Hello,

We make survey instruments and sell them from our catalogue to survey offices, inspection firms and university labs. Many of them now ask for aerial photographs of roofs, bridges and façades. We would like you to design a coaxial eight-rotor drone with a two-axis camera gimbal. We expect to sell 100 a year.

It has to carry a 2.3 kg camera, up to 130 mm wide, with a 1/4-20 UNC tripod thread. The horizon must stay level while the aircraft leans 20 degrees either way, and the camera must look from 20 degrees up to straight down. A job takes about 8 minutes of hovering, and a fifth of the charge should be left at the end. If one rotor stops, the pilot must still be able to land under control. We are aiming for 7.25 kg ready to fly, with battery and gimbal but without the camera.

It travels with its propellers off but otherwise assembled, in a crate 700 mm square and 650 mm high inside. On site the battery and the gimbal are changed without tools. People are not gentle, so expect a battery to be pushed home with 60 N, and a landing at 4 g. A light shower must not end the day. Our customers already own chargers for 22.2 V lithium packs.

It should cost us no more than €6,000 to build, without the camera. We have a general machine shop with sheet metal work, polymer printing and an electronics bench. Our regular suppliers do castings, forgings, mouldings, composite lay-up, gears, springs, circuit boards and coatings.

Kind regards,
Head of product, survey instruments

**Design reasoning**

**What eight rotors have to lift**

I start from take-off mass. The target of 7.25 kg plus the camera is 9.55 kg, but my tally of pieces comes to about 8.4 kg, so I size for 10.7 kg, or 105 N. I take bought 400 rpm-a-volt outrunners with 16 x 5.5 inch propellers, and count on 45 N from each coaxial pair, 180 N in all. If one rotor stops, its partner can give 22.5 N for the short time that a landing takes. The opposite arm comes down to match, and the other two arms carry (105 − 45) / 2 = 30 N each, well under 45 N.

Heat decides the size of the motors. One with a stator 41 mm across and 14 mm long would hover at 0.35 of its 0.41 N m continuous torque, which leaves little for hot days. I take the next size, 20 mm long: it gives 0.55 N m, and hovering takes 0.36. It is no wider, so it needs no larger pod, but eight of them weigh 0.33 kg more, and they cost more.

The crate decides the arms. Folding arms would pack smaller, but each needs a hinge and a lock in the path of the thrust. With the pod centres on a 544 mm square, the arms' 5 degree rise leans the upper propellers in to about 536 mm, so their discs clear each other by 536 − 406 = 130 mm. The aircraft measures about 600 mm over its pods. That fits 700 mm, so the arms are fixed.

An arm sees 45 N at 296 mm from its socket, or 13.3 N m. A 25 x 1 tube of 6061-T6 has a section modulus of 435 mm³, so it carries 31 MPa at the socket's face, and bends 1.0 mm at the pod. A sintered nylon arm would save a piece, but even a solid 28 mm bar of it would bend over 7 mm. A carbon tube of the same size weighs 27 g instead of 46 g. That saves 19 g an arm and costs more, and the price aim settles it. The same reasoning gives aluminium plates and a nylon shell instead of moulded laminate. This costs mass, and that miss stays open under the verdicts.

A sintered fairing covers each spar. The pod core is milled from flat bar: a ring for two motor mounts, and an 8 mm tongue that carries one speed controller on each side and draws off its heat. Its end is bonded into the spar and locked by two 4 mm pins. The spar's inner end sits in a slit aluminium socket, clocked by a dowel and kept by a screw, so a damaged arm can be changed.

**Battery, frame and legs**

A six-cell 16 Ah pack suits the 22.2 V chargers. Loading it through the top would take the space of the power board and the autopilot, so it slides in from behind. That shapes the frame: a hat-section tunnel, folded from 2 mm 5052, with a flat deck 38 mm above its flanges. Arm and leg sockets are screwed between the two. Two 6 mm cross frames tie the legs together under the tunnel.

The battery mates blind. Its socket floats 1 mm sideways on grommets and its shoulder stops on a folded bracket. A 60 N push acts 12 mm below the bracket's arms, and bends two strips 12 mm wide and 2 mm thick: 720 N mm / 16 mm³ = 45 MPa, which 5052 takes easily. A sprung arm on the battery's lid hooks into the deck, and two fingers draw the pack out.

A 4 g landing puts 10.7 × 9.81 × 4 / 2, about 210 N, on each side. With that push at the foot, the leg has a lever of about 210 mm where it leaves its socket. On a 22 x 1 tube that gives 44 N m / 331 mm³ = 133 MPa. The skid is worse. Its front end can take 106 N, 284 mm ahead of the tee's sleeve. A 10 x 1.5 tube has 74.6 mm³, so it sees 404 MPa. 6061 would bend at 240 MPa, so the skids are 7075-T6, which yields near 500 MPa, and the legs are of the same alloy.

The leg sockets are sintered nylon, since the legs splay and sweep at once and the socket also closes a notch in the shell. A bonded aluminium liner takes the leg's hoop load, and metal spacers take the squeeze of the bolts.

**A camera inside an arch**

The usual roll axis is a shaft behind the camera, on a bracket. Here that bracket would hang about 180 mm below its mounting, and fill the space behind the camera. I let the roll axis be the centre of an arch instead: two 2 mm plates, 108 mm in inner radius, that run on eight acetal rollers between two carriage plates. The tray hangs between the arch's ends on ball bearings. Its cheeks' feet leave 146 mm for the camera.

If the camera's centre lies 50 mm off an axis, holding it takes 2.3 × 9.81 × 0.05 = 1.1 N m. A standard servo rated at 0.5 N m can't do that directly. A 24-tooth pinion on a 288-tooth rim gives roll 0.5 × 12 × 0.9 = 5.4 N m. An 18 to 88 tooth belt gives tilt 0.5 × 4.9 × 0.9 = 2.2 N m. Stops stand at 27 degrees each way in roll, and at 27 up and 92 down in tilt; the controller keeps 2 degrees inside them.

The gimbal's weight rests on eight rubber dampers in a drum. A plain damper shelf would pass about 1 mm from the roll sensor, and a hard sway could make them touch. A notch in the shelf leaves the sensor 4 mm fore and aft, where the carriage plates meet the shelves first, and over 7 mm sideways. Screws would hold the drum well, but they need a tool. I use a bayonet with three lugs and a 40 degree twist. One lug is wider, so it goes on one way only, and a sprung pin locks it. At 4 g the 3.3 kg of gimbal and camera pull with 130 N.

**Making a hundred a year**

Flat plates are cut by laser. Brackets and tray are folded too. Blocks are milled, and round pieces turned. Shells, leg sockets and boxes are sintered in PA12, which needs no tooling; the shell is split into sections to suit the printer, then bonded and painted. The pod covers are the exception: eight to an aircraft make 800 a year of one shape, enough for a mould, so they have draft and are PA6-GF30. Motors, propellers, speed controllers, servos, radios and connectors are bought.

Supply and signal wires run inside the spars. The main leads make a free loop in the nose, so that the socket can float, and a clamp holds them off the deck. The payload and camera leads are tied to tabs inside the belly, so a tug ends there and not at the power board. The tilt servo's and sensor's leads share one sleeve, with a spare turn that pays out as the arch rolls.

Assembly starts with the tunnel: cross frames, hub, sockets, then the deck. Arms are finished on the bench and clamped in. Boards, belly and upper shell follow, then gimbal, legs and battery, with the propellers last. The hatch lifts off its magnets for the power board; for the autopilot the upper shell comes off.

**Verdicts**

- Camera of 2.3 kg and 130 mm, 1/4-20 thread: met, with 146 mm between the feet and slots for the screw.
- Level through 20 degrees of lean: met, with 25 degrees of roll each way.
- View from 20 up to straight down: met in level hover, with 25 up to 90 down. A nose-down lean takes its angle off the upward view, and a nose-up lean off the downward one. To keep the full view through 20 degrees of lean, the tilt must travel from 40 up to 110 down, which takes a longer slot in its wheel, in place of one of the wheel's round holes: do your customers need that?
- Eight minutes with a fifth left: to be tested. I estimate 88 A in hover, and 16 Ah × 0.8 / 88 A is 8.7 minutes.
- Landing on seven rotors: to be tested. The thrust suffices, but it takes the motors above their continuous torque, so the descent must be short; yaw control has to be proved.
- 7.25 kg: missed, at about 8.4 kg. This is the price of aluminium and nylon, and of motors with torque to spare. Losing even 1.2 kg would take moulded carbon laminate for the shell and the plates at least, with tooling that counts against the €6,000: can your customers live with the greater mass, or shall I work that out?
- Crate: met, at about 600 mm square and 566 mm high.
- Changes without tools: met for battery and gimbal; latch, bayonet pin and plugs all work by hand.
- 60 N on the battery: met, at 45 MPa in the bracket.
- 4 g landing: to be tested. Leg and skid hold by calculation in a level landing, the skid with only a quarter to spare; the nylon sockets need a drop test, and so does the nylon drum with its 130 N. A touchdown on the skids' front ends first isn't worked out yet, and may call for a thicker tube.
- Light shower: to be tested. Hatch and top panel close on foam, but motors and gimbal are open.
- 22.2 V: met by the six cells. To reach your customers' chargers the pack's plug needs an adapter lead, which isn't in the model yet.
- €6,000: not costed. Stock tube, laser-cut plate, tool-free nylon and standard servos serve it, but only a priced parts list can settle it.

Three more weak spots are mine. Only calculation says that the motors stay cool at two thirds of their continuous torque. Motors that overheat can bring the aircraft down on someone, so before release they must be proved in a long, hot hover. The gimbal has no brakes, so the camera can sag when the power is off. And the carriage plates pass 2.3 mm from the damper shelves, so a hard sway can make them touch. Before release I have to work out that sway, and cut the shelves' edges back to suit.

design.py (build123d, millimetres) builds the pieces and their assembly, and ends with product, the parts list, where each made piece names the folder of its shop programs. Its other words: bodies: what moves as one, the first standing still; joins: how the copies of a body hold; joints: a tree, each at 0 in the pose drawn; stops: copies that meet at the end of a range; couples: gears, screws, belts and cables; springs: their two ends; cables: drawn only; order: each copy with the way it comes from, and how far; show: about six seconds of the product at work; carries: the load of its use; yearly: how many are made in a year; spec: the ratings, loads, sizes and flows of such a product; drives: what moves each axis; tools: tool points with their payload; balances: it walks, flies, swims or balances. Part 1 of 4:

FILE: design.py
"""Coaxial eight-rotor survey drone with a two-axis camera gimbal."""
import math
from functools import cache

from build123d import *


# ---- Aircraft: nose to -x, right side to +y, z = 0 at the middle of the pods
STANCE = 4.6  # it stands nose down on its skids
SHEET = 2
M3_CLEAR, M3_SINK, M4_CLEAR = 3.4, 6.72, 4.5
INSERT_D, INSERT_L, GLUE_GAP, PRESS = 4, 4, 0.2, 0.02  # dowels are pressed into holes reamed this much under size
TAP_DEPTH, ROD_TAP = 8, 9  # blind M3 holes in blocks and in rods

# x, half width, top, bottom, height of the widest line, lean of the section toward the tail
BODY = [(-148, 6, -30, -40, -35, 0), (-144, 23, -21, -48, -35, 0), (-131, 47, -9, -62, -34, 0), (-106, 71, 7, -77, -33, 0),
        (-66, 93, 23, -83, -31, 0), (-15, 102, 29, -84, -29, 0), (30, 100, 27, -84, -27, 0.1), (76, 89, 25, -85, -25, 0.33),
        (116, 74, 23, -86, -24, 0.62), (134, 66, 21, -86, -23, 0.78)]
TAIL = [(134.8, 66, 21, -86, -23, 0.78), (142, 62, 19, -84, -23, 0.78), (150, 54, 15, -79, -23, 0.78), (155, 43, 8, -72, -23, 0.78), (157, 29, -3, -60, -23, 0.78)]
FULL_TOP, FULL_BELLY, LEAN_Z = 2.2, 3.9, -15
WALL, COVER_GAP, COVER_T = 2, 0.15, 1.6
NOSE_SEAM, BELLY_SEAM = -137, 0  # x of the seams across the body
LAP, LAP_ROOT, LAP_T, LAP_GAP, LIP_BREAK, LIP_END, STRAP_NOSE, STRAP_HALF = 4, 3, 1.2, 0.2, 70, 118, -112, 78  # at each seam one section laps inside the other
BELLY_SCREWS = [(x, side * 57) for x in (-73, 78) for side in (1, -1)]  # pillars hang the belly on the frame
SEAL_W, SEAL_T, SEAL_GROOVE, SEAL_INSET = 3, 1.5, 0.85, 1.4  # foam tape under hatch and panel, squeezed by a third
SCOOP, SCOOP_R, SCOOP_W = (-121.3, 0.3), 5, 18  # a fingertip gets under the hatch's nose here
BLEND, BLEND_TURN = [(2, 34, 25), (14, 30, 22), (22, 26, 20.4), (27, 23.2, 19.3)], 30  # the shell swells round each arm: distance from its root, half width, half height
HATCH = [(13, 50), (-43, 59), (-85, 51), (-109, 29), (-117, 0)]  # half outline from above
HATCH_HOLE = [(5, 44), (-80, 44), (-104, 20)]
MAGNET, MAGNETS = (6, 3), [(-28, 47, 18.5), (-70, 46, 10.5)]  # where each pair of the hatch's magnets meets
FRONT_POST, FRONT_POST_H, LUG_ROOT, SHELL_LUG_T = (-88, 27), 10, (-97, 36), 3  # a lug holds each upper shell under the hatch
PANEL = [(139, 28), (21, 46)]
PANEL_HOLE = [(122, 12), (76, 25), (26, 25)]
PANEL_SCREWS = [(x, side * y) for x, y in ((32, 35), (130, 19)) for side in (1, -1)]
PANEL_SEAT, PANEL_HEAD = 20.5, 23.5
DISPLAY_X, DISPLAY, DISPLAY_TOP, DISPLAY_WINDOW = 50, (43, 34, 4), 29.5, (31, 20, 0.4)
MAST = [(21, 104, 35, 25), (27.5, 109, 25, 13), (35, 117, 18, 8), (46, 127, 15, 7), (62, 146, 15, 7), (77, 170, 21, 13)]  # z, x, half length, half width
PLUG_WAY, MAST_WAY = 10.5, [(98, 0, 18), (170, 0, 81)]  # each closed way passes its lead with the plug on
HEAD_X, HEAD_D, HEAD_Z, HEAD_H = 180, 54, 74, 12

# ---- Frame
DECK_Z, FLANGE_Z, FLOOR_Z = -6, -44, -75  # underside of the deck; tops of the tunnel's flanges and floor
TUNNEL_X, TUNNEL_HALF, BEND_R, FLANGE_HALF = (-78, 84), 41, 2, 62
FRAME_EDGE = [(66, FLANGE_HALF), (44, 86.5), (35, 86.5), (27, 79)]  # one quarter, round an arm socket
DECK_NOSE, DECK_TAIL = [(-70, 48.5), (-98.5, 48.5), (-103, 24)], [(138, 27), (80, 38)]
POST_H = 20
LEAD_WAY, LEAD_HOLE, LEAD_EXIT, LEAD_SLANT = (0, 62.5), 13.5, (24, 78, -79), (7, 9, -8)  # the payload leads pass the frame and the belly
LEAD_D, LEAD_TAB, LEAD_TIE = {-1: 5.5, 1: 4}, (14, 4.5), 10  # each is tied to a tab inside the belly: its length and thickness, and the tie's distance from the exit
HUB_SCREWS = [(x, y) for x in (-24, 24) for y in (-24, 24)]
FLOOR_WINDOWS, WALL_WINDOWS = [(-57, 26, 56), (60, 30, 56)], [(x, 34, 13) for x in (-52, 57)]  # x, length, width
TIE_X, TIE_T, TIE_TAP, TIE_PLAY, TIE_BOLT, TIE_WINDOW = 10, 6, 10, 0.2, (76, -65), ((56.5, 68.5), (-73, -53))  # two cross frames tie the legs together under the tunnel
TIE_EDGE = [(82.5, -70), (70, -76.5), (46, -80.4), (40, -83.2)]  # follows the belly

# ---- Battery: six cells, 16 Ah
PACK, PACK_X, SWELL, SIDE_ROOM = (176, 76, 62), 4, 4, 1  # room over the cells and at their ends, and beside them
CASE_T, CASE_SKIN, CASE_NOSE = 1.5, 1.2, (4.5, 3)  # sides; floor and roof; length and width of the lead-in
CASE_FLOOR, CASE_HALF = FLOOR_Z + 0.1, PACK[1] / 2 + SIDE_ROOM + CASE_T
PACK_Z = CASE_FLOOR + CASE_SKIN
CASE_TOP, CASE_X = PACK_Z + PACK[2] + SWELL + CASE_SKIN, [PACK_X + way * (PACK[0] / 2 + SWELL) for way in (-1, 1)]
CASE_FRONT, CASE_SCREWS, CASE_EAR = CASE_X[0] - CASE_NOSE[0], [(101, -18), (101, -48)], 6
FOAM, SIDE_FOAM, FOAM_Y, FOAM_Z = (56, 10, 5), (56, 20, 1.5), 27.5, PACK_Z + PACK[2] / 2  # pads, drawn at their free thickness
LATCH_ROOT, LATCH_X, LATCH_END, LATCH_W, LATCH_T = 99, 132.5, 159, 18, 3  # a sprung arm that hooks into the deck
LATCH_RAMP, LATCH_BITE, LATCH_PLAY, LATCH_PRESS = 6.5, 2, 0.1, 8
PULL_DEPTH, PULL_W, PULL_Z, PULL_LIP = 22, 43, (-42, -19), (8, 4)  # two fingers hook behind a lip to draw the battery
OVERTRAVEL = 0.8  # the battery goes in this much past the click; the plug and the tail's seam leave room for it
NOSE_T, NOSE_HALF, NOSE_Z, NOSE_KEY = 2.5, 33, (-70.5, -10.5), (2, 1.5)  # a screwed nose carries the plug; two keys locate it in the case's window
NOSE_FACE, WINDOW_HALF, WINDOW_Z = CASE_FRONT - NOSE_T, 22, (-68, -13)
NOSE_SCREWS = [(side * FOAM_Y, FOAM_Z + z) for side in (1, -1) for z in (22, -22)]
PLUG, PLUG_Z, PLUG_FUNNEL, PLUG_FLANGE = (8.5, 20, 8), -55, 1.5, (4, 42, 12)  # the blind-mate plug lies low, so that the socket's leads have room for a loop
PLUG_SCREWS = [(side * 17, PLUG_Z) for side in (1, -1)]
SOCKET_X, SOCKET_BODY, SOCKET_NECK, SOCKET_FLOAT = (-115, NOSE_FACE - OVERTRAVEL), (26, 15), (20, 8), 1  # it floats sideways on two grommets, and follows the plug
SOCKET_EARS, EAR_T, GROMMET, CLINCH_HOLE = [(side * 20, PLUG_Z) for side in (1, -1)], 2.5, (12, 9, 4.5, 2), 4.2  # grommet: flange, neck, bore, thickness of a flange
BULKHEAD_X, BULKHEAD_HALF, BULKHEAD_EDGE = -107, 52, [(-50, 52), (-66, 30)]  # the socket's shoulder stops on the bracket's upright; its edge in z and y
BRACKET_EDGE, BRACKET_SCREWS = [(-92, 61), (-68, 61), (-58, 52), (-58, 44.5), (-98, 44.5)], [(-63.5, side * 49.5) for side in (1, -1)]  # its arms lie on the tunnel's flanges
MAIN_LEAD_D, MAIN_LEAD_Y, DATA_LEAD_D, LEAD_SQUEEZE = 5.2, 7, 1.2, 0.08  # the clamp's grooves are this share smaller than the leads
LEAD_CLAMP, LEAD_CLAMP_AT, LEAD_SLOPE, LEAD_CAP_T, LEAD_NOTCH = (8, 43), (-96, 0, 3.6), 30, 4.5, (-99, 12)  # it holds the leads clear of the deck, which is notched under them
LEAD_SCREWS, LEAD_SEAT, LEAD_CAP_HALF = [(LEAD_CLAMP_AT[0], side * 17.5) for side in (1, -1)], 6, 14
BUFFERS, BUFFER_D = [(-93.3, side * 43.6) for side in (1, -1)], 12  # they centre the nose, and press the battery back against its latch

# ---- Boards
VOLTS, BOARD_T, BOARD_R, BOARD_POST = 22.2, 1.6, 3, 8
POWER_X, POWER, POWER_HOLES = -46, (68, 76), (60, 30)
PILOT_X, PILOT, PILOT_HOLES, PILOT_POST = 22, (54, 54), (45, 45), 3
GEL, GEL_PITCH = (8, 8, 5), (32, 32)  # with its steel carrier the autopilot weighs 68 g, and rings at 31 Hz upright and 15 Hz sideways; the rotors shake at 75 Hz and more
KEEPERS, KEEPER_HOLE, KEEPER_EAR, KEEPER_WASHER = [(-9, side * 35) for side in (1, -1)], 9, 15, (12, 1.5)  # two posts catch the carrier in a knock, and don't touch it in flight
STEER, STEER_HOLES, STEER_POST = (48, 72), (40, 64), 4
BATTERY_PADS, DATA_PAD = [(-26, side * MAIN_LEAD_Y) for side in (1, -1)], (-31, 0)  # plus, minus; the pack's data wire
TERMINAL_PIN, TERMINAL_HEAD, TERMINAL_CUP, TERMINAL_Z = (4, 3), (6.5, 7.5), (5.6, 7), 4.2  # diameter and length; the leads arrive level, so far above the board
ESC_PLUGS, ESC_PLUG_Y, ESC_PLUG_PITCH, ESC_PLUG_L = (-26.3, 16.9, -11.9, 2.5), 22, 5, 14  # XT30, under the board: front upper, front lower, rear upper, rear lower
POWER_PLUGS = {"autopilot": (29, 0), "payload": (29, -28), "camera": (29, 28)}
PILOT_PLUGS = {"supply": (-22, 0), "control": (-22, -12.5), "video": (-22, 12.5), "front left": (-9, -22), "front right": (-9, 22), "rear left": (22, -12.5), "rear right": (22, 12.5),
               "receiver": (9, 22), "display": (9, -22)}
STEER_PLUGS = {"tilt servo": -21.5, "tilt sensor": -11.7, "roll servo": -1.9, "payload": 9.3, "roll sensor": 19}  # y along the rear edge; they open aft
PLUG_TOP = BOARD_T + 4.5

# ---- Arms: x runs outward from the middle of the pod
ROOT, SPREAD, DIHEDRAL, ARM_L = (53, 75, -26), 42, 5, 296
ARM = [(-294, 16.5, 15.5), (-120, 14, 14), (-98, 21, 18.5), (-36, 22, 18.5)]  # x, half width, half height
FACET, ARM_WALL, ARM_RING, ARM_PLAY = 0.45, 1.2, 8, 0.4
ARM_SCREWS, ARM_BOSS, VENTS = (-48, -92), 9, (-60, -70, -80)
SPAR_D, SPAR_WALL, SPAR_PINS, SPAR_PIN = 25, 1, (-104, -115), (4, 26)  # the pins fill both walls of the spar at their full diameter
PIN_RIB, PIN_WAY, PIN_PLAY = (-119, -100, 6), 4.8, 0.1  # a rib in the fairing lies over each end of the pins: from, to and width
SOCKET_L, SOCKET_W, SOCKET_BORE, SLIT = 28, 38, 25.05, 2
CLAMP_SCREWS, DECK_SCREWS, FLANGE_SCREWS = [(x, 15.5) for x in (-6, -22)], [(x, -15.5) for x in (-6, -22)], [(-14, y) for y in (-15.5, 15.5)]
SOCKET_PIN, KEY_X, KEY, KEY_SINK, KEY_PLAY = -8, -22, (4, 12), 0.5, 0.05  # a dowel clocks the spar, and a screw keeps it in
SOCKET_WAY, WAY_D = -37, 16

# ---- Pods and rotors
POD_D, POD_END_D, POD_H, POD_SEAM, STUB_WALL, DRAFT = 55, 51.5, 36, 0.3, 2.4, 1
CORE_D, CORE_BORE, CORE_H, TONGUE_W, TONGUE_X, BLADE_END = 50, 44, 18, 8, (-97, -36), -133
BLADE_D, RELIEF_W, RELIEF_Z = SPAR_D - 2 * SPAR_WALL - 0.1, 3, 10.4  # the blade is crowned to the spar's bore
CORE_WAYS, PHASE_WAY_D = (156, 204), 9
MOUNT_Z, MOUNT_FLANGE, MOUNT_H, MOUNT_BORE, MOUNT_FLOOR, MOUNT_HOLE, MOUNT_WAY_R = 11, 2, 9, 34, 3, 10, 12
MOUNT_SCREWS, MOUNT_SCREW_Z, MOUNT_HEAD = (0, 120, -120), 4.8, 24.7  # countersunk heads hold each mount without play
COVER_SCREWS, COVER_SCREW_Z, COVER_SEAT = (28, -28, 90, -90), 5.5, 26.4
MOTOR_PCD, MOTOR_D, MOTOR_SEAT, MOTOR_TIP = 25, 46.4, 51, 75.5  # four M3 on 25, M6 propeller stud
ESC, ESC_X, ESC_HOLES = (44, 6.5, 18), -70, [(-15, 5), (15, -5)]
PROP_HUB_D, PROP_HUB_H = 20, 11  # 16 x 5.5 inch
BLADE = [(5, 12, 7, 3), (18, 17, 6.5, 20), (32, 26, 4.8, 30), (50, 35, 4, 24), (72, 38, 3.4, 17), (102, 34, 2.8, 12.5), (136, 27, 2.2, 9.5),
         (170, 18, 1.6, 7.5), (192, 12, 1.2, 6.5), (203, 7, 0.9, 6)]  # radius, chord, thickness, twist
CORNERS = {"front left": (-1, -1), "front right": (-1, 1), "rear left": (1, -1), "rear right": (1, 1)}
PARKED = {"front left": (-12, 34), "front right": (47, 72), "rear left": (39, -1), "rear right": (-43, -26)}  # headings of the upper and lower blades

LEG_TOP, LEG_FOOT = (-4, 104, -60), (104, 265, -463)
LEG_D, LEG_WALL, LEG_IN, LEG_SHORT = 22, 1, 28, 12
SLEEVE_D, SLEEVE_WEB, SLEEVE_END, CROSS_Z, CROSS_SEAT = 31, 27, -14, -3, 14.5  # the cross screw's head bears so far from the axis
LINER_D, LINER_END, LINER_BORE, LINER_LEAD_IN = 24, -10, 22.1, 0.3  # a bonded liner keeps the leg from splitting its nylon socket in a hard landing
CROSS_BOSS = (LINER_D + GLUE_GAP) / 2 + INSERT_L  # the cross screw's insert lies wholly in the nylon
LEG_PLUG_END, LEG_PLUG_WEB, LEG_PLUG_GROOVE, COLLAR_PIN_HOLE = -11, 6, 8, 3.1
LEG_PATCH, LEG_BOLTS = (-29, 15, 84), [(side * TIE_X, y) for side in (-1, 1) for y in (51, 74)]
LEG_LUG, BOLT_SPACER, LUG_SPACER = (69, -72), 6, 8  # a lug lies between the cross frames; metal spacers take the bolts' squeeze
SKID_D, SKID_WALL, SKID_FRONT, SKID_REAR, CAP_D, CAP_L = 10, 1.5, 316, 80, 14, 22
TEE_CUP, TEE_LEAD_IN = [(4, -1), (LEG_D / 2 + 2, 10), (LEG_D / 2 + 2, 42)], 0.5  # radius and height along the leg; a landing at 4 g bends it with 26 N m, so it is aluminium
TEE_ENDS, TEE_W, TEE_ROUND, TEE_BLEND = (-32, 27), 13, 6, 9.5  # the sleeve on the skid, and the radius with which it blends into the cup
BOX_Z, BOX_H, BOX_L, BOX_TAPER, BOX_T, COLLAR_H, LID_T = -200, 80, 72, 12, 27, 17, 1.5
LID_SCREWS = [(x, side * z) for x, z in ((17.5, 33), (66.5, 23.5)) for side in (1, -1)]
COLLAR_SCREW_Z, BOX_WAY_Z, BOX_WAY_D, SMA_AT, VIDEO_X, VIDEO_Z = -31.5, 12, 10, (25, -20), 38, -37
LIGHTS, LIGHT_D, LIGHT_L = {-1: [(18.5, -0.5), (18.5, -7)], 1: [(21.5, 4)]}, 3, 5  # on the outer face of the left and the right box
ANTENNAS, KNEE = [(108, 85, 43), (84, 78, 168)], 27  # length, bend and turn of each
SMA_D = 6.35  # SMA, 1/4-36 thread in a 6.5 hole

# ---- Payload adapter
PAD_Z, DRUM_TOP, DRUM_BOTTOM, DRUM_D, DRUM_WALL, DRUM_LID = -84.8, -88, -134, 182, 2.5, 3
HUB_D, HUB_BODY_D, HUB_FLANGE_D, HUB_BORE, HUB_END, HUB_STRIP, STRIP_W = 64, 76, 89, (58, 53), -109, 6.5, 7
HUB_CONE = (28, -102.5)  # it pushes the lock pin back as the drum is offered up: radius at its end, and where it begins
LUGS, LUG_D, LUG_T, LUG_R, TWIST, BAYONET_PLAY = {60: 26, 180: 46, 300: 26}, 78, 3, 3, 40, 0.2  # place and arc: the wide lug fits one gate only
RAMP, O_RING, O_GROOVE = (7.5, 1.2), (82, 2.5), (3.4, 1.8)  # ramps draw the drum up, and squeeze the greased ring by a fifth
LOCK_Z, LOCK_TRAVEL, LOCK_TIP, BUSH_L, LOCK_HOLE, LOCK_BORE = -99, 6, 29, 12, 5.2, 5.2
PEG_D, PEG_L, PEG_Y = 4.5, 10, 10.3  # two pegs keep the release grip upright
LOCK_PIN = [(5, 3.5), (9, 29), (6.4, 11.5), (5, 25)]  # diameter and length of each step, from the tip
NOTCH_X, NOTCH_W, NOTCH_Z, JACK_Z = 72, 54, -114, -102
JACK_D, JACK_FACE, JACK_TAIL, JACK_MATE, JACK_REACH = 16, 10, 9, 12, 8.5  # M12 A-coded socket, rear mount in M16 x 1.5
DRUM_SEAM = 73.5  # the rear segment is bonded on, so that the drum fits the printer
RIM_SEAM = (4, 0.7, 0.4)  # the line above the drum's rim: height, width and depth
SEAM_PEGS = [(side * 41, -93) for side in (1, -1)]
GRIP_FIELDS, GRIP_COLUMNS, GRIP_STEP, GRIP_ROWS, GRIP_Z = (55, 180, 305), 16, 4, 8, -109
DAMPER_R, DAMPER_H, DAMPER_NECK, SHELF_Z = 74, 14, 9, -131
DAMPER_ANGLES, SHELF_ANGLES, SHELF_R, SHELF_IN = (37, 52, -37, -52), (25, 63, -25, -63), 76, 62
SHELF_NOTCH = [(30, 25), (51.5, 25), (51.5, 47), (30, 47)]  # room for the roll sensor when the dampers sway
LOOM_D, STRAP, STRAP_HEAD, STRAP_ANGLE, STRAP_LEAN = 6, (2.5, 1), (5, 4.7, 3.6), -44.5, -60  # the tilt leads share a sleeve, which is tied to the shelf and to the arch

# ---- Gimbal: plates are drawn in y and z about the centre of the arch
ARCH_Z, ARCH_IN, ARCH_OUT, ARCH_GAP, ARCH_END, ARCH_TOE = -293, 108, 142, 44, -58, 120
ROLL, TILT = 4, 20
CARRIAGE_GAP, ROLLER_D, AXLE_D, JOURNAL_D, JOURNAL_L = 53, 14, 7, 5, 6.3
OUTER_ROLLER, INNER_ROLLER = 33, 17.3  # degrees from the top
BRIDGE, BRIDGE_Y, BRIDGE_SCREW = 10, 42, 14
MODULE, SECTOR_TEETH, PINION_TEETH, GEAR_W, GEAR_X, SECTOR_ARC, SECTOR_IN, BACKLASH = 1, 288, 24, 6, 8, 42.5, 130, 0.1
SERVO_ANGLE, POT_ANGLE = 1.5, 12.5
SECTOR_BOLTS, ARCH_TIES = [(137, 19.5), (137, -19.5)], [(137, -59), (137, 79), (113, 79)]  # radius, degrees from the top
ROLL_STOP, STOP_R, STOP_SLEEVE = 27, 113, (6, 5)  # each way, a sleeve on the front of the arch meets the carriage
TILT_STOPS, STOP_PIN, STOP_PIN_R, STOP_SLOT = (27, -92), (4, 16), 30, 5  # up and down: a dowel in the pivot block runs in a slot of the wheel
SERVO, SERVO_UP, SERVO_DOWN, SERVO_AXIS, SERVO_EAR, SERVO_SPLINE = (40.4, 20), 10, 20, 10.1, 2.5, 15.4  # standard low servo case
SERVO_SEAMS, SERVO_SCREWS = (-16.5, 6), (35, 14.6)  # where its three shells meet, and the pitch of the screws in its back
SERVO_HOLES = [(x, y) for x in (-34.85, 14.65) for y in (-5, 5)]
TILT_Z, BLOCK_Y, BLOCK_T, BLOCK_Z, BLOCK_SCREWS = -21, 108, 10, (-56, -2), (-50, -8)
BEARING, BEARING_SEAT = (6, 19, 6), 18.98  # ball bearing 626, pressed into N7
BLOCK_WAY, BLOCK_HOLE_D, BLOCK_HOLES = 15, 12, [(x, -18.5) for x in (-14.5, 0, 14.5)]  # lightening holes
MOUNT_Y, SERVO_PLATE_T, SERVO_PLATE_Z, SERVO_PLATE_SCREWS = -120.5, 6, (0, 60), (12, 41)
BELT_ADJUST, SPARE_SLOT = (-1.5, 5), (28, 6.5)  # the servo plate's screws slide in slots, with a third slot between them: height and length
BELT_PITCH, BELT_W, BELT_Y, WHEEL_TEETH, PULLEY_TEETH, BELT_C, BELT_PLD = 3, 6, -101.5, 88, 18, 61.11, 0.38  # HTD 3M, 100 teeth
WHEEL_T, GROOVE_D, GROOVE_SINK = 8, 2, 0.25
WHEEL_SCREWS, WHEEL_WINDOWS = [(19, a) for a in (90, 225, 315)], (30, (-22.5, 22.5, 67.5, 112.5, 157.5), 13)  # radius, angles, diameter
TRUNNION = [(26, 9), (8.5, 2), (6.005, 6), (5, 11)]  # diameter and length of each step; the bearing's seat is k5
TRUNNION_SCREW, SENSOR_EAR, SENSOR_FLAT = 8.5, 14, (2, 7)  # the flat's distance from the axis, and its length
TRAY_HALF, TRAY_X, TRAY_Z, LIP = 95, (-34, 48), -32, 8
CHEEK_BASE, CHEEK_TOP, CHEEK_FOOT, FOOT_SCREWS = 30, 32, 24, [(x, 81) for x in (-14, 14)]


# ---- Frames
def polar(r, degrees):
    return r * math.cos(math.radians(degrees)), r * math.sin(math.radians(degrees))


def from_top(r, degrees):
    return polar(r, 90 - degrees)


def meets(outer, inner, r, clear):
    """Degrees from the top at which a pin, travelling on radius r, comes within clear of a straight edge."""
    normal = Vector(outer[1] - inner[1], inner[0] - outer[0]).normalized()
    return 90 - math.degrees(math.atan2(normal.Y, normal.X) + math.acos((normal.dot(Vector(inner)) + clear) / r))


def sided(point, side):
    return Vector(point[0], side * point[1], point[2])


def heading(sx, sy):
    return math.degrees(math.atan2(sy * math.sin(math.radians(SPREAD)), sx * math.cos(math.radians(SPREAD))))


def leg_frame(side):
    up = (sided(LEG_TOP, side) - sided(LEG_FOOT, side)).normalized()
    return Plane(sided(LEG_TOP, side), x_dir=Vector(1, 0, 0) - up * up.X, z_dir=up).location


def skid_frame(side):
    up, along = (sided(LEG_TOP, side) - sided(LEG_FOOT, side)).normalized(), Vector(polar(1, STANCE)[0], 0, -polar(1, STANCE)[1])
    return Plane(sided(LEG_FOOT, side), x_dir=along, z_dir=up - along * up.dot(along)).location


def lead_exit(side):
    """z runs out of the belly along the lead, and x aft to its tab."""
    slant = sided(LEAD_SLANT, side)
    return Plane(sided(LEAD_EXIT, side), x_dir=slant.cross(Vector(0, 0, side)), z_dir=slant).location


def spot(frame, x=0, y=0, z=0):
    return (frame * Pos(x, y, z)).position


def way(frame, x=0, y=0, z=0):
    return spot(frame, x, y, z) - frame.position


FLIP, TO_X = Rot(180, 0, 0), Rot(0, 90, 0)  # turn z down, and to +x
ACROSS = Plane.YZ.location  # a plate drawn in y and z
AIR = Pos(0, 0, CAP_D / 2 - spot(Rot(0, -STANCE, 0), *LEG_FOOT).Z) * Rot(0, -STANCE, 0)
ROOTS = [Pos(sx * ROOT[0], sy * ROOT[1], ROOT[2]) * Rot(0, 0, heading(sx, sy)) for sx, sy in CORNERS.values()]
RISE, LEVEL = Rot(0, -DIHEDRAL, 0), Rot(0, DIHEDRAL, 0)  # from the deck's plane to the arm's axis, and back
OUTWARD = RISE * Pos(ARM_L, 0, 0)
PODS = [root * OUTWARD for root in ROOTS]
ENDS = [pod * turn for pod in PODS for turn in (Pos(), FLIP)]  # upper, then lower end of each pod
SIDES = (-1, 1)
LEG_L = (Vector(LEG_TOP) - Vector(LEG_FOOT)).length
LEG_RAKE = math.degrees(math.asin(-way(skid_frame(1).inverse() * leg_frame(1), z=1).X))
BOXES = [leg_frame(side) * Pos(0, 0, BOX_Z) for side in SIDES]
GIMBAL = Pos(0, 0, ARCH_Z)
ARCH = GIMBAL * Rot(-ROLL, 0, 0)
TRAY = ARCH * Pos(0, 0, TILT_Z) * Rot(0, TILT, 0)
DECK_TOP, SEAM_Z = DECK_Z + SHEET, ROOT[2]
CRADLE_Z = SHELF_Z + SHEET + DAMPER_H
AXLES = [from_top(r, side * a) for r, a in ((ARCH_OUT + ROLLER_D / 2, OUTER_ROLLER), (ARCH_IN - ROLLER_D / 2, INNER_ROLLER)) for side in SIDES]
BRIDGES = [(side * BRIDGE_Y, CRADLE_Z - BRIDGE / 2 - ARCH_Z) for side in SIDES]
MESH = MODULE * (SECTOR_TEETH + PINION_TEETH) / 2
SERVO_AT, POT_AT = from_top(MESH, SERVO_ANGLE), from_top(MESH, POT_ANGLE)
DAMPERS = [polar(DAMPER_R, a + half) for half in (0, 180) for a in DAMPER_ANGLES]
SHELF_SCREWS = [polar(SHELF_R, a + half) for half in (0, 180) for a in SHELF_ANGLES]
BELT_SCREWS = [(MOUNT_Y - SERVO_PLATE_T / 2, z) for z in SERVO_PLATE_SCREWS]
CARRIAGE_EDGE = [(AXLES[1][0] + 9.5, AXLES[1][1] - 2), (AXLES[3][0] + 1, AXLES[3][1] - 7.5)]  # its lower right edge, from the outer end
STOP_SLEEVES = [from_top(STOP_R, side * (meets(*CARRIAGE_EDGE, STOP_R, STOP_SLEEVE[0] / 2) + ROLL_STOP)) for side in SIDES]
ARCH_SCREWS = [*(from_top(*at) for at in ARCH_TIES), *((side * (BLOCK_Y + BLOCK_T / 2), z) for side in SIDES for z in BLOCK_SCREWS), *BELT_SCREWS]
FRONT_POSTS = [(FRONT_POST[0], side * FRONT_POST[1]) for side in SIDES]
MAGNET_SEATS = [Pos(sided(point, side)) for side in SIDES for point in MAGNETS]
BRACKET_BEND = (BULKHEAD_X + BEND_R, FLANGE_Z - BEND_R)  # x and z of the bend's centre
CLAMPED_LEADS = Pos(LEAD_CLAMP_AT) * Rot(0, -LEAD_SLOPE, 0)  # x runs up the leads
CARRIER_AT = Pos(PILOT_X, 0, DECK_TOP + GEL[2])
TEE_SKID = Rot(0, LEG_RAKE, 0)  # in the tee z runs up the leg; here x runs along the skid
TILT_SERVO_Z = TILT_Z + BELT_C
WHEEL_R, PULLEY_R = (n * BELT_PITCH / (2 * math.pi) for n in (WHEEL_TEETH, PULLEY_TEETH))
CUT = Mode.SUBTRACT


# ---- Features
def post(d, z0, z1, at=((0, 0),), mode=Mode.ADD, frame=Pos()):
    """Round bosses or holes from z0 to z1."""
    add([Solid.make_cylinder(d / 2, abs(z1 - z0), Plane(frame * Pos(x, y, min(z0, z1)))) for x, y in at], mode=mode, clean=False)


def brick(x0, x1, y0, y1, z0, z1):
    return Solid.make_box(abs(x1 - x0), abs(y1 - y0), abs(z1 - z0), Plane((min(x0, x1), min(y0, y1), min(z0, z1))))


def block(*sizes, mode=Mode.ADD):
    add(brick(*sizes), mode=mode, clean=False)


def outline(points, radius=0):
    """A polygon with rounded corners."""
    area = sum(a[0] * b[1] - a[1] * b[0] for a, b in zip(points, [*points[1:], points[0]]))
    face = Face(Wire.make_polygon(points if area > 0 else points[::-1]))
    return face.fillet_2d(radius, face.vertices()) if radius else face


def both_sides(half):
    return [*half, *((x, -y) for x, y in reversed(half))]


def prism(face, z0, z1, frame=Pos()):
    return Solid.extrude(face, (0, 0, z1 - z0)).moved(frame * Pos(0, 0, z0))


def turned(profile):
    """A solid of revolution about z from (radius, z) corners."""
    return Solid.revolve(Face(Wire.make_polygon([(r, 0, z) for r, z in profile])), 360, Axis.Z)


def countersink(d):
    return turned([(0, 0), (d / 2, 0), (0, d / 2)])


def on(frame, points, z=0, turn=Pos()):
    return [frame * Pos(x, y, z) * turn for x, y in points]


def stepped(steps, first=0.0, last=0.3):
    """The profile of a stepped pin from z = 0 up, with lead-ins on its ends."""
    points, z = [], 0
    for d, length in steps:
        points += [(d / 2, z), (d / 2, z + length)]
        z += length
    start = [(points[0][0] - first, 0), (points[0][0], first)] if first else points[:1]
    return [(0, 0), *start, *points[1:-1], (d / 2, z - last), (d / 2 - last, z), (0, z)]


def grid(pitch):
    return [(sx * pitch[0] / 2, sy * pitch[1] / 2) for sx, sy in ((-1, -1), (1, -1), (1, 1), (-1, 1))]


def fan(r0, r1, a0, a1):
    """A sector of a ring."""
    arcs = [Edge.make_three_point_arc(*(polar(r, a) for a in (a0, (a0 + a1) / 2, a1))) for r in (r1, r0)]
    face = Face(Wire([*arcs, *(Edge.make_line(polar(r0, a), polar(r1, a)) for a in (a0, a1))]))
    return face if face.normal_at().Z > 0 else -face


def eased(rows, count):
    """Rows at even steps on curves that pass through the given ones without overshoot."""
    steps = [math.hypot(b[0] - a[0], max(abs(v - u) for u, v in zip(a[1:4], b[1:4]))) for a, b in zip(rows, rows[1:])]
    rates = [[(v - u) / h for u, v in zip(a, b)] for a, b, h in zip(rows, rows[1:], steps)]
    slopes = [rates[0], *([2 * p * q / (p + q) if p * q > 0 else 0 for p, q in zip(a, b)] for a, b in zip(rates, rates[1:])), rates[-1]]
    out = []
    for i in range(count):
        s, k = i * sum(steps) / (count - 1), 0
        while k < len(steps) - 1 and s > steps[k]:
            s, k = s - steps[k], k + 1
        t, h = s / steps[k], steps[k]
        out.append([(1 + 2 * t) * (1 - t) ** 2 * a + t * (1 - t) ** 2 * h * p + t * t * (3 - 2 * t) * b + t * t * (t - 1) * h * q
                    for a, b, p, q in zip(rows[k], rows[k + 1], slopes[k], slopes[k + 1])])
    return out


def body_section(x, half, top, bottom, mid, lean):
    points = []
    for k in range(24):
        c, s = polar(1, 15 * k - 90)
        full, high = (FULL_TOP, top - mid) if s > 0 else (FULL_BELLY, mid - bottom)
        r = (abs(c) ** full + abs(s) ** full) ** (-1 / full)
        z = mid + high * r * s
        points.append(Vector(x + lean * (z - LEAN_Z), half * r * c, z))
    return Wire([Edge.make_spline(points, periodic=True, parameters=list(range(25)))])


@cache
def skin(depth=0.0, tail=False):
    """The body, or its tail cover, as a solid that lies depth under the outer surface."""
    rows, sunk = eased(TAIL if tail else BODY, 9 if tail else 25), []
    for k, row in enumerate(rows):
        a, b = rows[max(k - 1, 0)], rows[min(k + 1, len(rows) - 1)]
        run = math.hypot(b[0] - a[0], (b[1] - a[1]))
        along = -depth * (a[1] - b[1]) / run  # where the body closes, the section moves inward along x
        inset = [(depth * math.hypot(b[0] - a[0], b[i] - a[i]) - sign * along * (b[i] - a[i])) / (b[0] - a[0]) for i, sign in ((1, 1), (2, 1), (3, -1))]
        sunk.append([row[0] + along, row[1] - inset[0], row[2] - inset[1], row[3] + inset[2], *row[4:]])
    if depth > 0:
        sunk[0 if tail else -1][0] += -1.5 if tail else 1.5
    return Solid.make_loft([body_section(*row) for row in sunk])


def facets(x, half_w, half_h, inset=0.0):
    """The arm's eight-sided section."""
    w, h = half_w - inset, half_h - inset
    quarter = [(w, FACET * h), (FACET * w, h)]
    return outline(both_sides([*quarter, *((-y, z) for y, z in reversed(quarter))]), 4 - inset).moved(Pos(x, 0, 0) * ACROSS)


@cache
def arm_body(inset=0.0):
    """The arm from inside the shell to the pod's covers."""
    return Solid.make_loft([facets(*row, inset).outer_wire() for row in ARM], ruled=True)


def gear_flanks(teeth, centre):
    """One involute tooth about the given angle: its rising and its falling flank."""
    pitch = MODULE * teeth / 2
    base = pitch * math.cos(math.radians(20))
    involute = lambda r: math.tan(t := math.acos(min(base / r, 1))) - t
    half = lambda r: math.degrees((math.pi * MODULE / 2 - BACKLASH) / (2 * pitch) + involute(pitch) - involute(r))
    radii = [pitch + MODULE * f for f in ((-1.25, 1) if teeth > 100 else (-1.25, -0.7, -0.3, 0.1, 0.55, 1))]
    return [*(polar(r, centre - half(r)) for r in radii), *(polar(r, centre + half(r)) for r in reversed(radii))]


def pinion_face():
    return outline([p for k in range(PINION_TEETH) for p in gear_flanks(PINION_TEETH, 360 * k / PINION_TEETH)])


def pinion_phase(angle):
    """The turn that brings a pinion, this far from the top, into mesh with the sector."""
    return 270 - angle + ((ROLL - angle) * SECTOR_TEETH / 360 % 1 - 0.5) * 360 / PINION_TEETH


def toothed_rim(pitch_r, teeth):
    with BuildSketch() as rim:
        Circle(pitch_r - BELT_PLD)
        with PolarLocations(pitch_r - BELT_PLD - GROOVE_SINK, teeth):
            Circle(GROOVE_D / 2, mode=CUT)
    return rim.sketch


# ---- Shells and covers
def layer(outer, inner, region):
    """What lies in a region between two depths under the body's surface."""
    return (skin(outer) & region) - skin(inner)


def lap(root, tongue):
    """A strip that grows from the wall in one region, and lies inside the next section's wall in the other."""
    depth = WALL + LAP_GAP + LAP_T
    return [layer(WALL / 2, depth, root), layer(WALL + LAP_GAP, depth, tongue)]


@cache
def arm_ways():
    return [(arm_body(-0.6) + Solid.extrude(facets(*ARM[0], -0.6), (-12, 0, 0))).moved(pod) for pod in PODS]


def blend(sx, sy):
    with BuildPart() as collar:
        for x, half_w, half_h in BLEND:
            with BuildSketch(Plane(Pos(x - ARM_L, 0, 0) * Rot(0, 0, sx * sy * BLEND_TURN) * ACROSS)):
                Ellipse(half_w, half_h)
        loft()
    return collar.part


@cache
def hull():
    with BuildPart() as wall:
        add(skin(), clean=False)
        add([blend(*corner).moved(pod) for corner, pod in zip(CORNERS.values(), PODS)], clean=False)
        add(skin(WALL), mode=CUT, clean=False)
        add(arm_ways(), mode=CUT, clean=False)
    return wall.part


def hatch_plan():
    with BuildSketch() as plan:
        with BuildLine():
            rim = Spline([*HATCH, *both_sides(HATCH[:-1])[len(HATCH) - 1:]])
            Line(rim @ 1, rim @ 0)
        make_face()
        fillet(plan.vertices(), 12)
    return plan.sketch.face()


def panel_plan():
    return outline(both_sides(PANEL), 8)


def seal_track(plan, spare=0.0):
    """The band under a cover's edge in which its seal lies."""
    outer, inner = (plan.outer_wire().offset_2d(-inset) for inset in (SEAL_INSET - spare, SEAL_INSET + SEAL_W + spare))
    return prism(Face(outer, [inner]), -22, 60)


def make_seal(plan):
    with BuildPart() as seal:
        add(layer(SEAL_GROOVE - SEAL_T, SEAL_GROOVE, seal_track(plan)), clean=False)
    return seal.part


def scoop(r):
    with BuildPart() as dish:
        with BuildSketch():
            SlotCenterToCenter(SCOOP_W - 2 * SCOOP_R, 2 * r, rotation=90)
            split(bisect_by=Plane.YZ)
        revolve(axis=Axis.Y)
    return dish.part.moved(Pos(SCOOP[0], 0, SCOOP[1]) * Rot(0, -60, 0))


@cache
def whole_top():
    """Both upper shells, before they are parted."""
    (d, thick), lug_z = MAGNET, DECK_TOP + FRONT_POST_H
    with BuildSketch() as lugs:
        for side in SIDES:
            tip, root = (Vector(x, side * y) for x, y in (FRONT_POST, LUG_ROOT))
            SlotCenterPoint((tip + root) / 2, tip, 9)
    with BuildPart() as shell:
        add(hull(), clean=False)
        block(NOSE_SEAM, 200, -120, 120, SEAM_Z, 60, mode=Mode.INTERSECT)
        add([Solid.make_cylinder(6.5, 20, Plane((x, y, DECK_TOP + POST_H))) & skin(WALL / 2) for x, y in PANEL_SCREWS], clean=False)
        add(cover_holes(), mode=CUT, clean=False)
        cups = [Solid.make_cylinder(d / 2 + 3.25, 20, Plane(seat * Pos(0, 0, -thick - 1.5))) for seat in MAGNET_SEATS]
        add([pad & skin(WALL / 4) for pad in (*cups, scoop(SCOOP_R + LAP_T), *(prism(lug, lug_z, lug_z + SHELL_LUG_T) for lug in lugs.faces()))], clean=False)
        add([scoop(SCOOP_R), *(seal_track(plan, 0.1) - skin(SEAL_GROOVE) for plan in (hatch_plan(), panel_plan()))], mode=CUT, clean=False)
        for seat in MAGNET_SEATS:
            post(d + 3.6, 0, 30, mode=CUT, frame=seat)
            post(d + GLUE_GAP, -thick, 0, mode=CUT, frame=seat)
        post(8.6, PANEL_SEAT, 40, PANEL_SCREWS, CUT)
        post(M3_CLEAR, 0, 40, [*PANEL_SCREWS, *FRONT_POSTS], CUT)
    return shell.part


def cover_holes():
    return [prism(outline(both_sides(hole), 6), -15, 60) for hole in (HATCH_HOLE, PANEL_HOLE)]


def make_upper_shell(side=1):
    """The left one carries the straps that the right one is bonded to."""
    spans = [(STRAP_NOSE, HATCH_HOLE[-1][0] - 1, -15), (HATCH_HOLE[0][0] + 1, PANEL_HOLE[-1][0] - 1, 15), (PANEL_HOLE[0][0] + 1, BODY[-1][0] + 20, 15)]
    with BuildPart() as shell:
        add(whole_top(), clean=False)
        block(-200, 200, 0, -side * 120, -60, 60, mode=CUT)
        for x0, x1, low in spans if side < 0 else ():
            add(lap(brick(x0, x1, -LAP_ROOT, -LAP_GAP, low, 60), brick(x0, x1, -1, LAP, low, 60)), clean=False)
    return shell.part


def lead_tab(side):
    """The lead's way hollows its face, and the tie lies in a groove in its back."""
    (length, thick), half, groove = LEAD_TAB, LEAD_D[side] / 2 - 0.05, STRAP[0] / 2 + 0.25
    back = PLUG_WAY / 2 + thick
    with BuildPart() as tab:
        block(0, back, -half, half, -length, length)
        block(back - STRAP[1], back, -half, half, -LEAD_TIE - groove, -LEAD_TIE + groove, mode=CUT)
    return tab.part.moved(lead_exit(side)) & skin(WALL / 2)


@cache
def lower_shell():
    """The belly, with the tip of the nose. Its lip stands inside the upper shell."""
    with BuildPart() as shell:
        add(hull(), clean=False)
        block(NOSE_SEAM, 200, -120, 120, SEAM_Z, 60, mode=CUT)
        add(lap(brick(NOSE_SEAM, LIP_END, -120, 120, SEAM_Z - LAP_ROOT, SEAM_Z - LAP_GAP), brick(NOSE_SEAM, LIP_BREAK, -120, 120, SEAM_Z - 1, SEAM_Z + LAP)), clean=False)
        rear_lip = layer(WALL + LAP_GAP, WALL + LAP_T, brick(LIP_BREAK - 1, LIP_END - 1, -120, 120, SEAM_Z - 0.5, SEAM_Z))  # upright, since the tail widens upward
        add([Solid.extrude(foot, (0, 0, LAP + 0.5)) for foot in rear_lip.faces().group_by(Axis.Z)[0]], clean=False)
        add(arm_ways(), mode=CUT, clean=False)
        add([Solid.make_cylinder(INSERT_D, 45, Plane((x, y, FLANGE_Z - SHEET - 45))) & skin(WALL / 2) for x, y in BELLY_SCREWS], clean=False)
        post(INSERT_D, FLANGE_Z - SHEET - 8, FLANGE_Z, BELLY_SCREWS, CUT)
        post(HUB_FLANGE_D + 2, -90, -70, mode=CUT)
        for side in SIDES:
            block(LEG_PATCH[0] - 0.3, LEG_PATCH[1] + 0.3, side * (LEG_PATCH[2] - 0.3), side * 120, -100, 0, mode=CUT)
            add(lead_tab(side), clean=False)
            post(PLUG_WAY, -LEAD_TAB[0] - 1, 12, mode=CUT, frame=lead_exit(side))
    return shell.part


def behind(seam, way):
    """All that lies behind (1) or ahead of (-1) a seam across the body."""
    return brick(seam, way * 200, -120, 120, -150, 60)


def make_front_belly():
    with BuildPart() as belly:
        add(lower_shell(), clean=False)
        add(behind(BELLY_SEAM, 1), mode=CUT, clean=False)
        for y in ((side * (HUB_FLANGE_D / 2 + 2), side * STRAP_HALF) for side in SIDES):
            add(lap(brick(BELLY_SEAM - LAP_ROOT, BELLY_SEAM - LAP_GAP, *y, -100, -60), brick(BELLY_SEAM - 1, BELLY_SEAM + LAP, *y, -100, -60)), clean=False)
    return belly.part


def make_rear_belly():
    with BuildPart() as belly:
        add(lower_shell(), clean=False)
        add(behind(BELLY_SEAM, -1), mode=CUT, clean=False)
    return belly.part


def cover_skin(plan, lowest):
    return skin(-COVER_GAP - COVER_T) & prism(plan, lowest, 60)


def make_hatch():
    d, thick = MAGNET
    with BuildPart() as hatch:
        add(cover_skin(hatch_plan(), -22), clean=False)
        add(skin(-COVER_GAP), mode=CUT, clean=False)
        for seat in MAGNET_SEATS:  # bosses that drop into the shell's wells
            add(Solid.make_cylinder(d / 2 + 1.5, 20, Plane(seat)) & skin(-COVER_GAP - COVER_T / 2), clean=False)
            post(d + GLUE_GAP, 0, thick, mode=CUT, frame=seat)
    return hatch.part


def make_top_panel():
    with BuildPart() as mast:
        for z, x, half_l, half_w in eased(MAST, 14):
            with BuildSketch(Plane((x, 0, z))):
                Ellipse(half_l, half_w)
        loft()
        with Locations((HEAD_X, 0, HEAD_Z)):
            add(turned([(0, 0), (HEAD_D / 2 - 8, 0), (HEAD_D / 2 - 2, 3), (HEAD_D / 2, 7), (HEAD_D / 2, HEAD_H), (0, HEAD_H)]))
    with BuildPart() as panel:
        add(cover_skin(panel_plan(), 5), clean=False)
        add(mast.part, clean=False)
        add(skin(-COVER_GAP), mode=CUT, clean=False)
        add(prism(outline(grid((DISPLAY[0] + 4, DISPLAY[1] + 4)), 3), DISPLAY_TOP - DISPLAY[2] - 1.5, DISPLAY_TOP, Pos(DISPLAY_X, 0)), clean=False)
        block(DISPLAY_X - DISPLAY[0] / 2 - 0.2, DISPLAY_X + DISPLAY[0] / 2 + 0.2, -DISPLAY[1] / 2 - 0.2, DISPLAY[1] / 2 + 0.2, DISPLAY_TOP - DISPLAY[2], 40, mode=CUT)
        post(10, 15, 30, [(DISPLAY_X + 12, 0)], CUT)
        post(8, PANEL_SEAT, PANEL_HEAD + 1.2, PANEL_SCREWS)
        post(6.2, PANEL_HEAD, 35, PANEL_SCREWS, CUT)
        post(M3_CLEAR, 15, 35, PANEL_SCREWS, CUT)
        post(HEAD_D - 6, HEAD_Z + 4, HEAD_Z + 20, [(HEAD_X, 0)], CUT)
        low, high = (Vector(point) for point in MAST_WAY)
        add(Solid.make_cylinder(PLUG_WAY / 2, (high - low).length, Plane(low, z_dir=high - low)), mode=CUT, clean=False)  # way of the receiver's lead
    return panel.part


def make_mast_cap():
    r = HEAD_D / 2
    with BuildPart() as cap:
        with BuildSketch(Plane.XZ):
            with BuildLine():
                Polyline((0, 3.5), (r - 9, 2.5), (r - 4.4, 0), (r - 4.4, -2), (r - 3.15, -2), (r - 3.15, 0), (r, 0), (r, 1.2))
                Spline((r, 1.2), (r - 7, 4), (0, 5.2), tangents=((-0.6, 1), (-1, 0)))
                Line((0, 5.2), (0, 3.5))
            make_face()
        revolve(axis=Axis.Z)
    return cap.part


def case_section(x, side=0.0, skin_t=0.0, radius=2.5):
    face = outline(both_sides([(CASE_FLOOR + skin_t, CASE_HALF - side), (CASE_TOP - skin_t, CASE_HALF - side)]), radius)
    return face.moved(Plane((x, 0, 0), x_dir=(0, 0, 1), z_dir=(-1, 0, 0)).location)


def case_screws():
    """z points out of the case's side."""
    return [Pos(x, side * (CASE_HALF - CASE_T), z) * Rot(-90 * side, 0, 0) for side in SIDES for x, z in CASE_SCREWS]

def make_battery_case():
    """A sleeve round the cells; its tapered end finds the tunnel, and has a window for the plug and the pack's leads"""
    (front, rear), lead, inside = CASE_X, CASE_NOSE[1], CASE_FRONT + CASE_T
    ear_z = [z for _, z in CASE_SCREWS]
    with BuildPart() as case:
        loft([case_section(CASE_FRONT, lead, lead), case_section(front), case_section(rear + CASE_T)], ruled=True)
        taper = lead * (front - inside) / CASE_NOSE[0]
        loft([case_section(inside, CASE_T + taper, CASE_SKIN + taper, 1), *(case_section(x, CASE_T, CASE_SKIN, 1) for x in (front + 0.5, rear + CASE_T))], ruled=True, mode=CUT)
        for side in SIDES:
            block(rear, CASE_SCREWS[0][0] + CASE_EAR, side * (CASE_HALF - CASE_T), side * CASE_HALF, min(ear_z) - CASE_EAR, max(ear_z) + CASE_EAR)
            block(inside - 0.5, front, side * (FOAM_Y - FOAM[1] / 2), side * (FOAM_Y + FOAM[1] / 2), FOAM_Z - FOAM[0] / 2, FOAM_Z + FOAM[0] / 2)  # lands of the foam
        block(CASE_FRONT - 1, inside, -WINDOW_HALF, WINDOW_HALF, *WINDOW_Z, mode=CUT)
        post(INSERT_D, CASE_FRONT - 1, front, NOSE_SCREWS, CUT, ACROSS)
        for seat in case_screws():
            post(M3_CLEAR, 0, 5, mode=CUT, frame=seat)
    return case.part


def make_battery_nose():
    """Carries the plug, and shuts the case's window once the pack's leads are soldered"""
    (high, deep), half = NOSE_KEY, WINDOW_HALF - LAP_GAP
    with BuildPart() as nose:
        with BuildSketch(Plane.YZ.offset(NOSE_FACE)):
            with Locations((0, sum(NOSE_Z) / 2)):
                RectangleRounded(2 * NOSE_HALF, NOSE_Z[1] - NOSE_Z[0], 4)
            with Locations((0, PLUG_Z)):
                Rectangle(PLUG[1] + 2 * LAP_GAP, PLUG[2] + 2 * LAP_GAP, mode=CUT)
            with Locations([*NOSE_SCREWS, *PLUG_SCREWS]):
                Circle(M3_CLEAR / 2, mode=CUT)
        extrude(amount=NOSE_T)
        for z, inward in zip(WINDOW_Z, (1, -1)):
            block(CASE_FRONT, CASE_FRONT + deep, -half, half, z + inward * LAP_GAP, z + inward * (LAP_GAP + high))
    return nose.part


def make_battery_lid():
    """The tail of the body: it shuts the case, and carries the latch and the finger pull."""
    rear, half, top, tongue, hook = CASE_X[1], CASE_HALF - CASE_T - LAP_GAP, CASE_TOP, LATCH_W / 2, DECK_Z + LATCH_BITE
    low, (sill, roof), pull = PACK_Z + 4, PULL_Z, PULL_W / 2
    tail_x = lambda z: TAIL[0][0] + 3 + TAIL[0][5] * (z - LEAN_Z)
    inside = skin(WALL / 2, True)
    with BuildPart() as lid:
        add(skin(tail=True), clean=False)
        add(skin(WALL, True), mode=CUT, clean=False)
        add(Solid.extrude(case_section(rear, CASE_T + LAP_GAP, CASE_SKIN + LAP_GAP, 1), (CASE_T, 0, 0)), clean=False)
        for side in SIDES:
            cheek, high = (side * (half - CASE_T), side * half), top - CASE_SKIN - 2
            add(brick(rear + 1, 190, *cheek, low, high) & inside, clean=False)
            add(prism(outline([(rear + 0.5, low), (tail_x(low) + 4, low), (tail_x(high), high), (rear + 0.5, high)]), *cheek, Plane.XZ.location), clean=False)
        add(brick(LATCH_END - 17, 190, -tongue - 3.5, tongue + 3.5, top + 0.6, top + 13.5) & inside, clean=False)  # a hood keeps rain off the deck
        block(LATCH_END - 15, LATCH_END + 20, -tongue - 2, tongue + 2, top - LATCH_T - LATCH_PRESS, top + 12, mode=CUT)  # a finger presses the latch down here
        block(rear + CASE_T - 0.5, LATCH_ROOT + 2, -half, half, top - 16, top - CASE_SKIN - 2)
        latch = [(LATCH_ROOT - 1, top - LATCH_T - 4), (LATCH_ROOT + 2, top - LATCH_T - 2), (LATCH_ROOT + 5, top - LATCH_T), (LATCH_END, top - LATCH_T), (LATCH_END, top), (LATCH_X, top), (LATCH_X, hook),
                 (LATCH_X - 1.5, hook), (LATCH_X - LATCH_RAMP, top), (LATCH_ROOT - 1, top)]
        add(prism(outline(latch), -tongue, tongue, Plane.XZ.location), clean=False)
        under = lambda depth, z: (TAIL[-1][0] - depth + TAIL[-1][5] * (z - LEAN_Z), z)  # a point so far ahead of the tail's face
        cup = [under(depth, z) for depth, z in ((PULL_DEPTH + 3, sill - CASE_T), (1, sill - CASE_T), (1, roof + CASE_T), (PULL_DEPTH + 3, roof + CASE_T))]
        pocket = [under(depth, z) for depth, z in ((PULL_DEPTH, sill), (-2, sill), (-2, roof - PULL_LIP[0]), (PULL_LIP[1], roof - PULL_LIP[0]), (PULL_LIP[1], roof), (PULL_DEPTH, roof))]
        add(prism(outline(cup), -pull - CASE_T, pull + CASE_T, Plane.XZ.location), clean=False)
        add(prism(outline(pocket), -pull, pull, Plane.XZ.location), mode=CUT, clean=False)
        for seat in case_screws():
            post(2 * INSERT_D, -INSERT_L - 2, 0, frame=seat)
            post(INSERT_D, -INSERT_L - 3, 0, mode=CUT, frame=seat)
    return lid.part


# ---- Arms and pods
def spar_marks():
    """Where the key and the safety screw meet the spar's wall, along it from the root."""
    return [spot(LEVEL, x, 0, SPAR_D / 2 + x * math.tan(math.radians(DIHEDRAL))).X for x in (KEY_X, SOCKET_PIN)]


def make_arm_spar():
    """Carries the pod; a slot in its inner end takes the socket's key"""
    key, safety = (x - ARM_L for x in spar_marks())
    with BuildPart() as spar:
        with BuildSketch(Plane.YZ.offset(TONGUE_X[0])):
            Circle(SPAR_D / 2)
            Circle(SPAR_D / 2 - SPAR_WALL, mode=CUT)
        extrude(amount=-ARM_L - SOCKET_L - TONGUE_X[0])
        with BuildSketch():
            with Locations((key + KEY_PLAY - SOCKET_L / 2, 0)):
                SlotCenterToCenter(SOCKET_L, KEY[0] + KEY_PLAY)
        extrude(amount=SPAR_D, mode=CUT)
        post(M3_CLEAR, 0, SPAR_D, [(safety, 0)], CUT)
        post(SPAR_PIN[0] - PRESS, -SPAR_D, SPAR_D, [(x, 0) for x in SPAR_PINS], CUT)
    return spar.part


def make_arm_fairing():
    root, top, (rib_from, rib_to, rib_w), pin_end = ARM[0][0], ARM[-1][2], PIN_RIB, SPAR_PIN[1] / 2 + PIN_PLAY
    with BuildPart() as arm:
        add(arm_body())
        add(arm_body(ARM_WALL), mode=CUT)
        add(arm_body(ARM_WALL / 2) & brick(root, root + ARM_RING, -30, 30, -30, 30))
        post(SPAR_D + ARM_PLAY, root, root + ARM_RING, mode=CUT, frame=TO_X)
        for turn in (Pos(), FLIP):
            post(ARM_BOSS, SPAR_D / 2 + 0.05, top - ARM_WALL / 2, [(x, 0) for x in ARM_SCREWS], frame=turn)
            add(arm_body(ARM_WALL / 2) & brick(rib_from, rib_to, -rib_w / 2, rib_w / 2, pin_end, top).moved(turn))
        block(rib_from, ARM[-1][0], -PIN_WAY / 2, PIN_WAY / 2, -pin_end, pin_end, mode=CUT)  # the bosses pass over the pins
        post(M3_CLEAR, -30, 30, [(x, 0) for x in ARM_SCREWS], CUT)
        with BuildSketch():
            with Locations([(x, 0) for x in VENTS]):
                SlotOverall(14, 4, rotation=90)
        extrude(amount=-top, mode=CUT)
    return arm.part


def radial(angle, z):
    """z points out of the pod."""
    return Rot(0, 0, angle) * Pos(0, 0, z) * ACROSS


def pod_hollow():
    """What lies under the seam or inside the wall."""
    seat, shroud, slope = CORE_D / 2 + 0.05, MOTOR_D / 2 + 1, math.tan(math.radians(0.6 * DRAFT))
    with BuildPart() as hollow:
        add(turned([(0, -2), (seat + slope * (MOUNT_Z + 4), -2), (seat, MOUNT_Z + 2), (shroud + 0.3, MOUNT_Z + 8), (shroud, POD_H), (0, POD_H)]))
        extrude(facets(-60, *ARM[-1][1:], STUB_WALL), amount=52, dir=(1, 0, 0))
        block(-60, 60, -60, 60, -40, POD_SEAM / 2)
    return hollow.part


def screw_seat(angle):
    """The recess of one cover screw, open the way its slide leaves, and that way."""
    across = abs(angle) == 90
    pull = (0, angle / 90, 0) if across else (1, 0, 0)
    with BuildPart() as seat:
        with BuildSketch(Plane(radial(angle, COVER_SCREW_Z)).offset(COVER_SEAT)):
            SlotOverall(22 if across else 8, 6.4)
        extrude(amount=40, dir=pull)
        if across:
            post(M3_CLEAR, 20, 30, frame=radial(angle, COVER_SCREW_Z))
    return seat.part, pull


def make_pod_cover(drilled=True):
    r, end = POD_D / 2, POD_END_D / 2
    with BuildPart() as cover:
        with BuildSketch(Plane.XZ):
            with BuildLine():
                ThreePointArc((r, 0), (r - (r - end) / 3, POD_H / 2), (end, POD_H))
                Polyline((end, POD_H), (0, POD_H), (0, 0), (r, 0))
            make_face()
        revolve(axis=Axis.Z)
        add(Solid.extrude(facets(ARM[-1][0] - 1, *ARM[-1][1:]), (29, 0, 0)) & brick(-60, 0, -30, 30, 0, 30))
        fillet(cover.edges().filter_by(GeomType.BSPLINE), 3)
        add([brick(-90, 0, -60, 60, -60, 60).moved(Pos(ARM[-1][0] + POD_SEAM, 0, 0) * Rot(0, DRAFT, 0)), pod_hollow()], mode=CUT)
        add([screw_seat(angle)[0] for angle in COVER_SCREWS], mode=CUT)
        for angle in COVER_SCREWS[:2] if drilled else ():
            post(M3_CLEAR, 20, 30, mode=CUT, frame=radial(angle, COVER_SCREW_Z))
    return cover.part


def make_propeller(hand=1):
    """hand 1 lifts when it turns anticlockwise, seen from above."""
    foil = [(0.5, 0), (0.42, 0.36), (0.2, 0.62), (-0.12, 0.52), (-0.38, 0.2), (-0.5, -0.05), (-0.36, -0.16), (-0.1, -0.26), (0.2, -0.38), (0.42, -0.3)]
    sections = []
    for r, chord, thick, twist in eased(BLADE, 16):
        frame = Pos(r, 0, 0) * Rot(twist, 0, 0)
        sections.append(Wire([Edge.make_spline([spot(frame, 0, u * chord, v * thick) for u, v in foil], periodic=True, parameters=list(range(len(foil) + 1)))]))
    blade = Solid.make_loft(sections)
    with BuildPart() as propeller:
        post(PROP_HUB_D, -PROP_HUB_H / 2, PROP_HUB_H / 2)
        add([blade, blade.rotate(Axis.Z, 180)], clean=False)
        post(6.05, -10, 10, mode=CUT)
        if hand < 0:
            mirror(about=Plane.XZ, mode=Mode.REPLACE)
    return propeller.part


# ---- Legs
def make_leg_socket(side=1):
    """Its foot lies between deck and flange, and its lug between the cross frames."""
    leg, (x0, x1, inner), (lug_y, lug_z), lug = leg_frame(1), LEG_PATCH, LEG_LUG, TIE_X - TIE_T / 2 - 0.1
    cross, toe = leg * Pos(0, 0, CROSS_Z) * TO_X, TUNNEL_HALF + SHEET + BEND_R + 1
    with BuildPart() as sleeve:
        post(SLEEVE_D, SLEEVE_END - 10, 50, frame=leg)
        add(brick(-SLEEVE_WEB / 2, SLEEVE_WEB / 2, -40, 0, SLEEVE_END - 14, 50).moved(leg))
        block(-60, 60, inner, 150, -120, SEAM_Z - 0.3, mode=Mode.INTERSECT)
        add(brick(-60, 60, -60, 60, -40, 0).moved(Pos(spot(leg, z=SLEEVE_END)) * Rot(8, 0, 0)), mode=CUT)
    with BuildPart() as socket:
        add(sleeve.part, clean=False)
        add(brick(x0, x1, inner, 120, -100, SEAM_Z - 0.3) & skin(), clean=False)  # closes the notch in the shell
        foot = [(toe, FLANGE_Z), (92, FLANGE_Z), (92, SEAM_Z + 4), (79, DECK_Z), (toe, DECK_Z)]
        add(prism(outline(foot), -16, x1, ACROSS), clean=False)
        add(prism(outline([(lug_y, FLANGE_Z - SHEET - 0.3), (lug_y, lug_z), (inner + 1, lug_z), (inner + 1, FLANGE_Z - SHEET - 0.3)]), -lug, lug, ACROSS), clean=False)
        post(9, 0, CROSS_BOSS, frame=cross)
        post(6.4, -20, -CROSS_SEAT, mode=CUT, frame=cross)
        post(LINER_D + GLUE_GAP, -40, LEG_IN, mode=CUT, frame=leg)
        post(10, LEG_IN - 1, 70, [(0, -3)], CUT, leg)  # way of the radio's lead
        post(M3_CLEAR, -20, 0, mode=CUT, frame=cross)
        post(INSERT_D, 0, 20, mode=CUT, frame=cross)
        post(BOLT_SPACER + GLUE_GAP, FLANGE_Z, DECK_Z, LEG_BOLTS, CUT)
        post(LUG_SPACER + 0.1, -lug, lug, [TIE_BOLT], CUT, ACROSS)
        post(PLUG_WAY, FLANGE_Z, DECK_Z, [LEAD_WAY], CUT)
        block(-4.5, 4.5, 40, 68, FLANGE_Z + 4, DECK_Z - 4, mode=CUT)
        if side < 0:
            mirror(about=Plane.XZ, mode=Mode.REPLACE)
    return socket.part
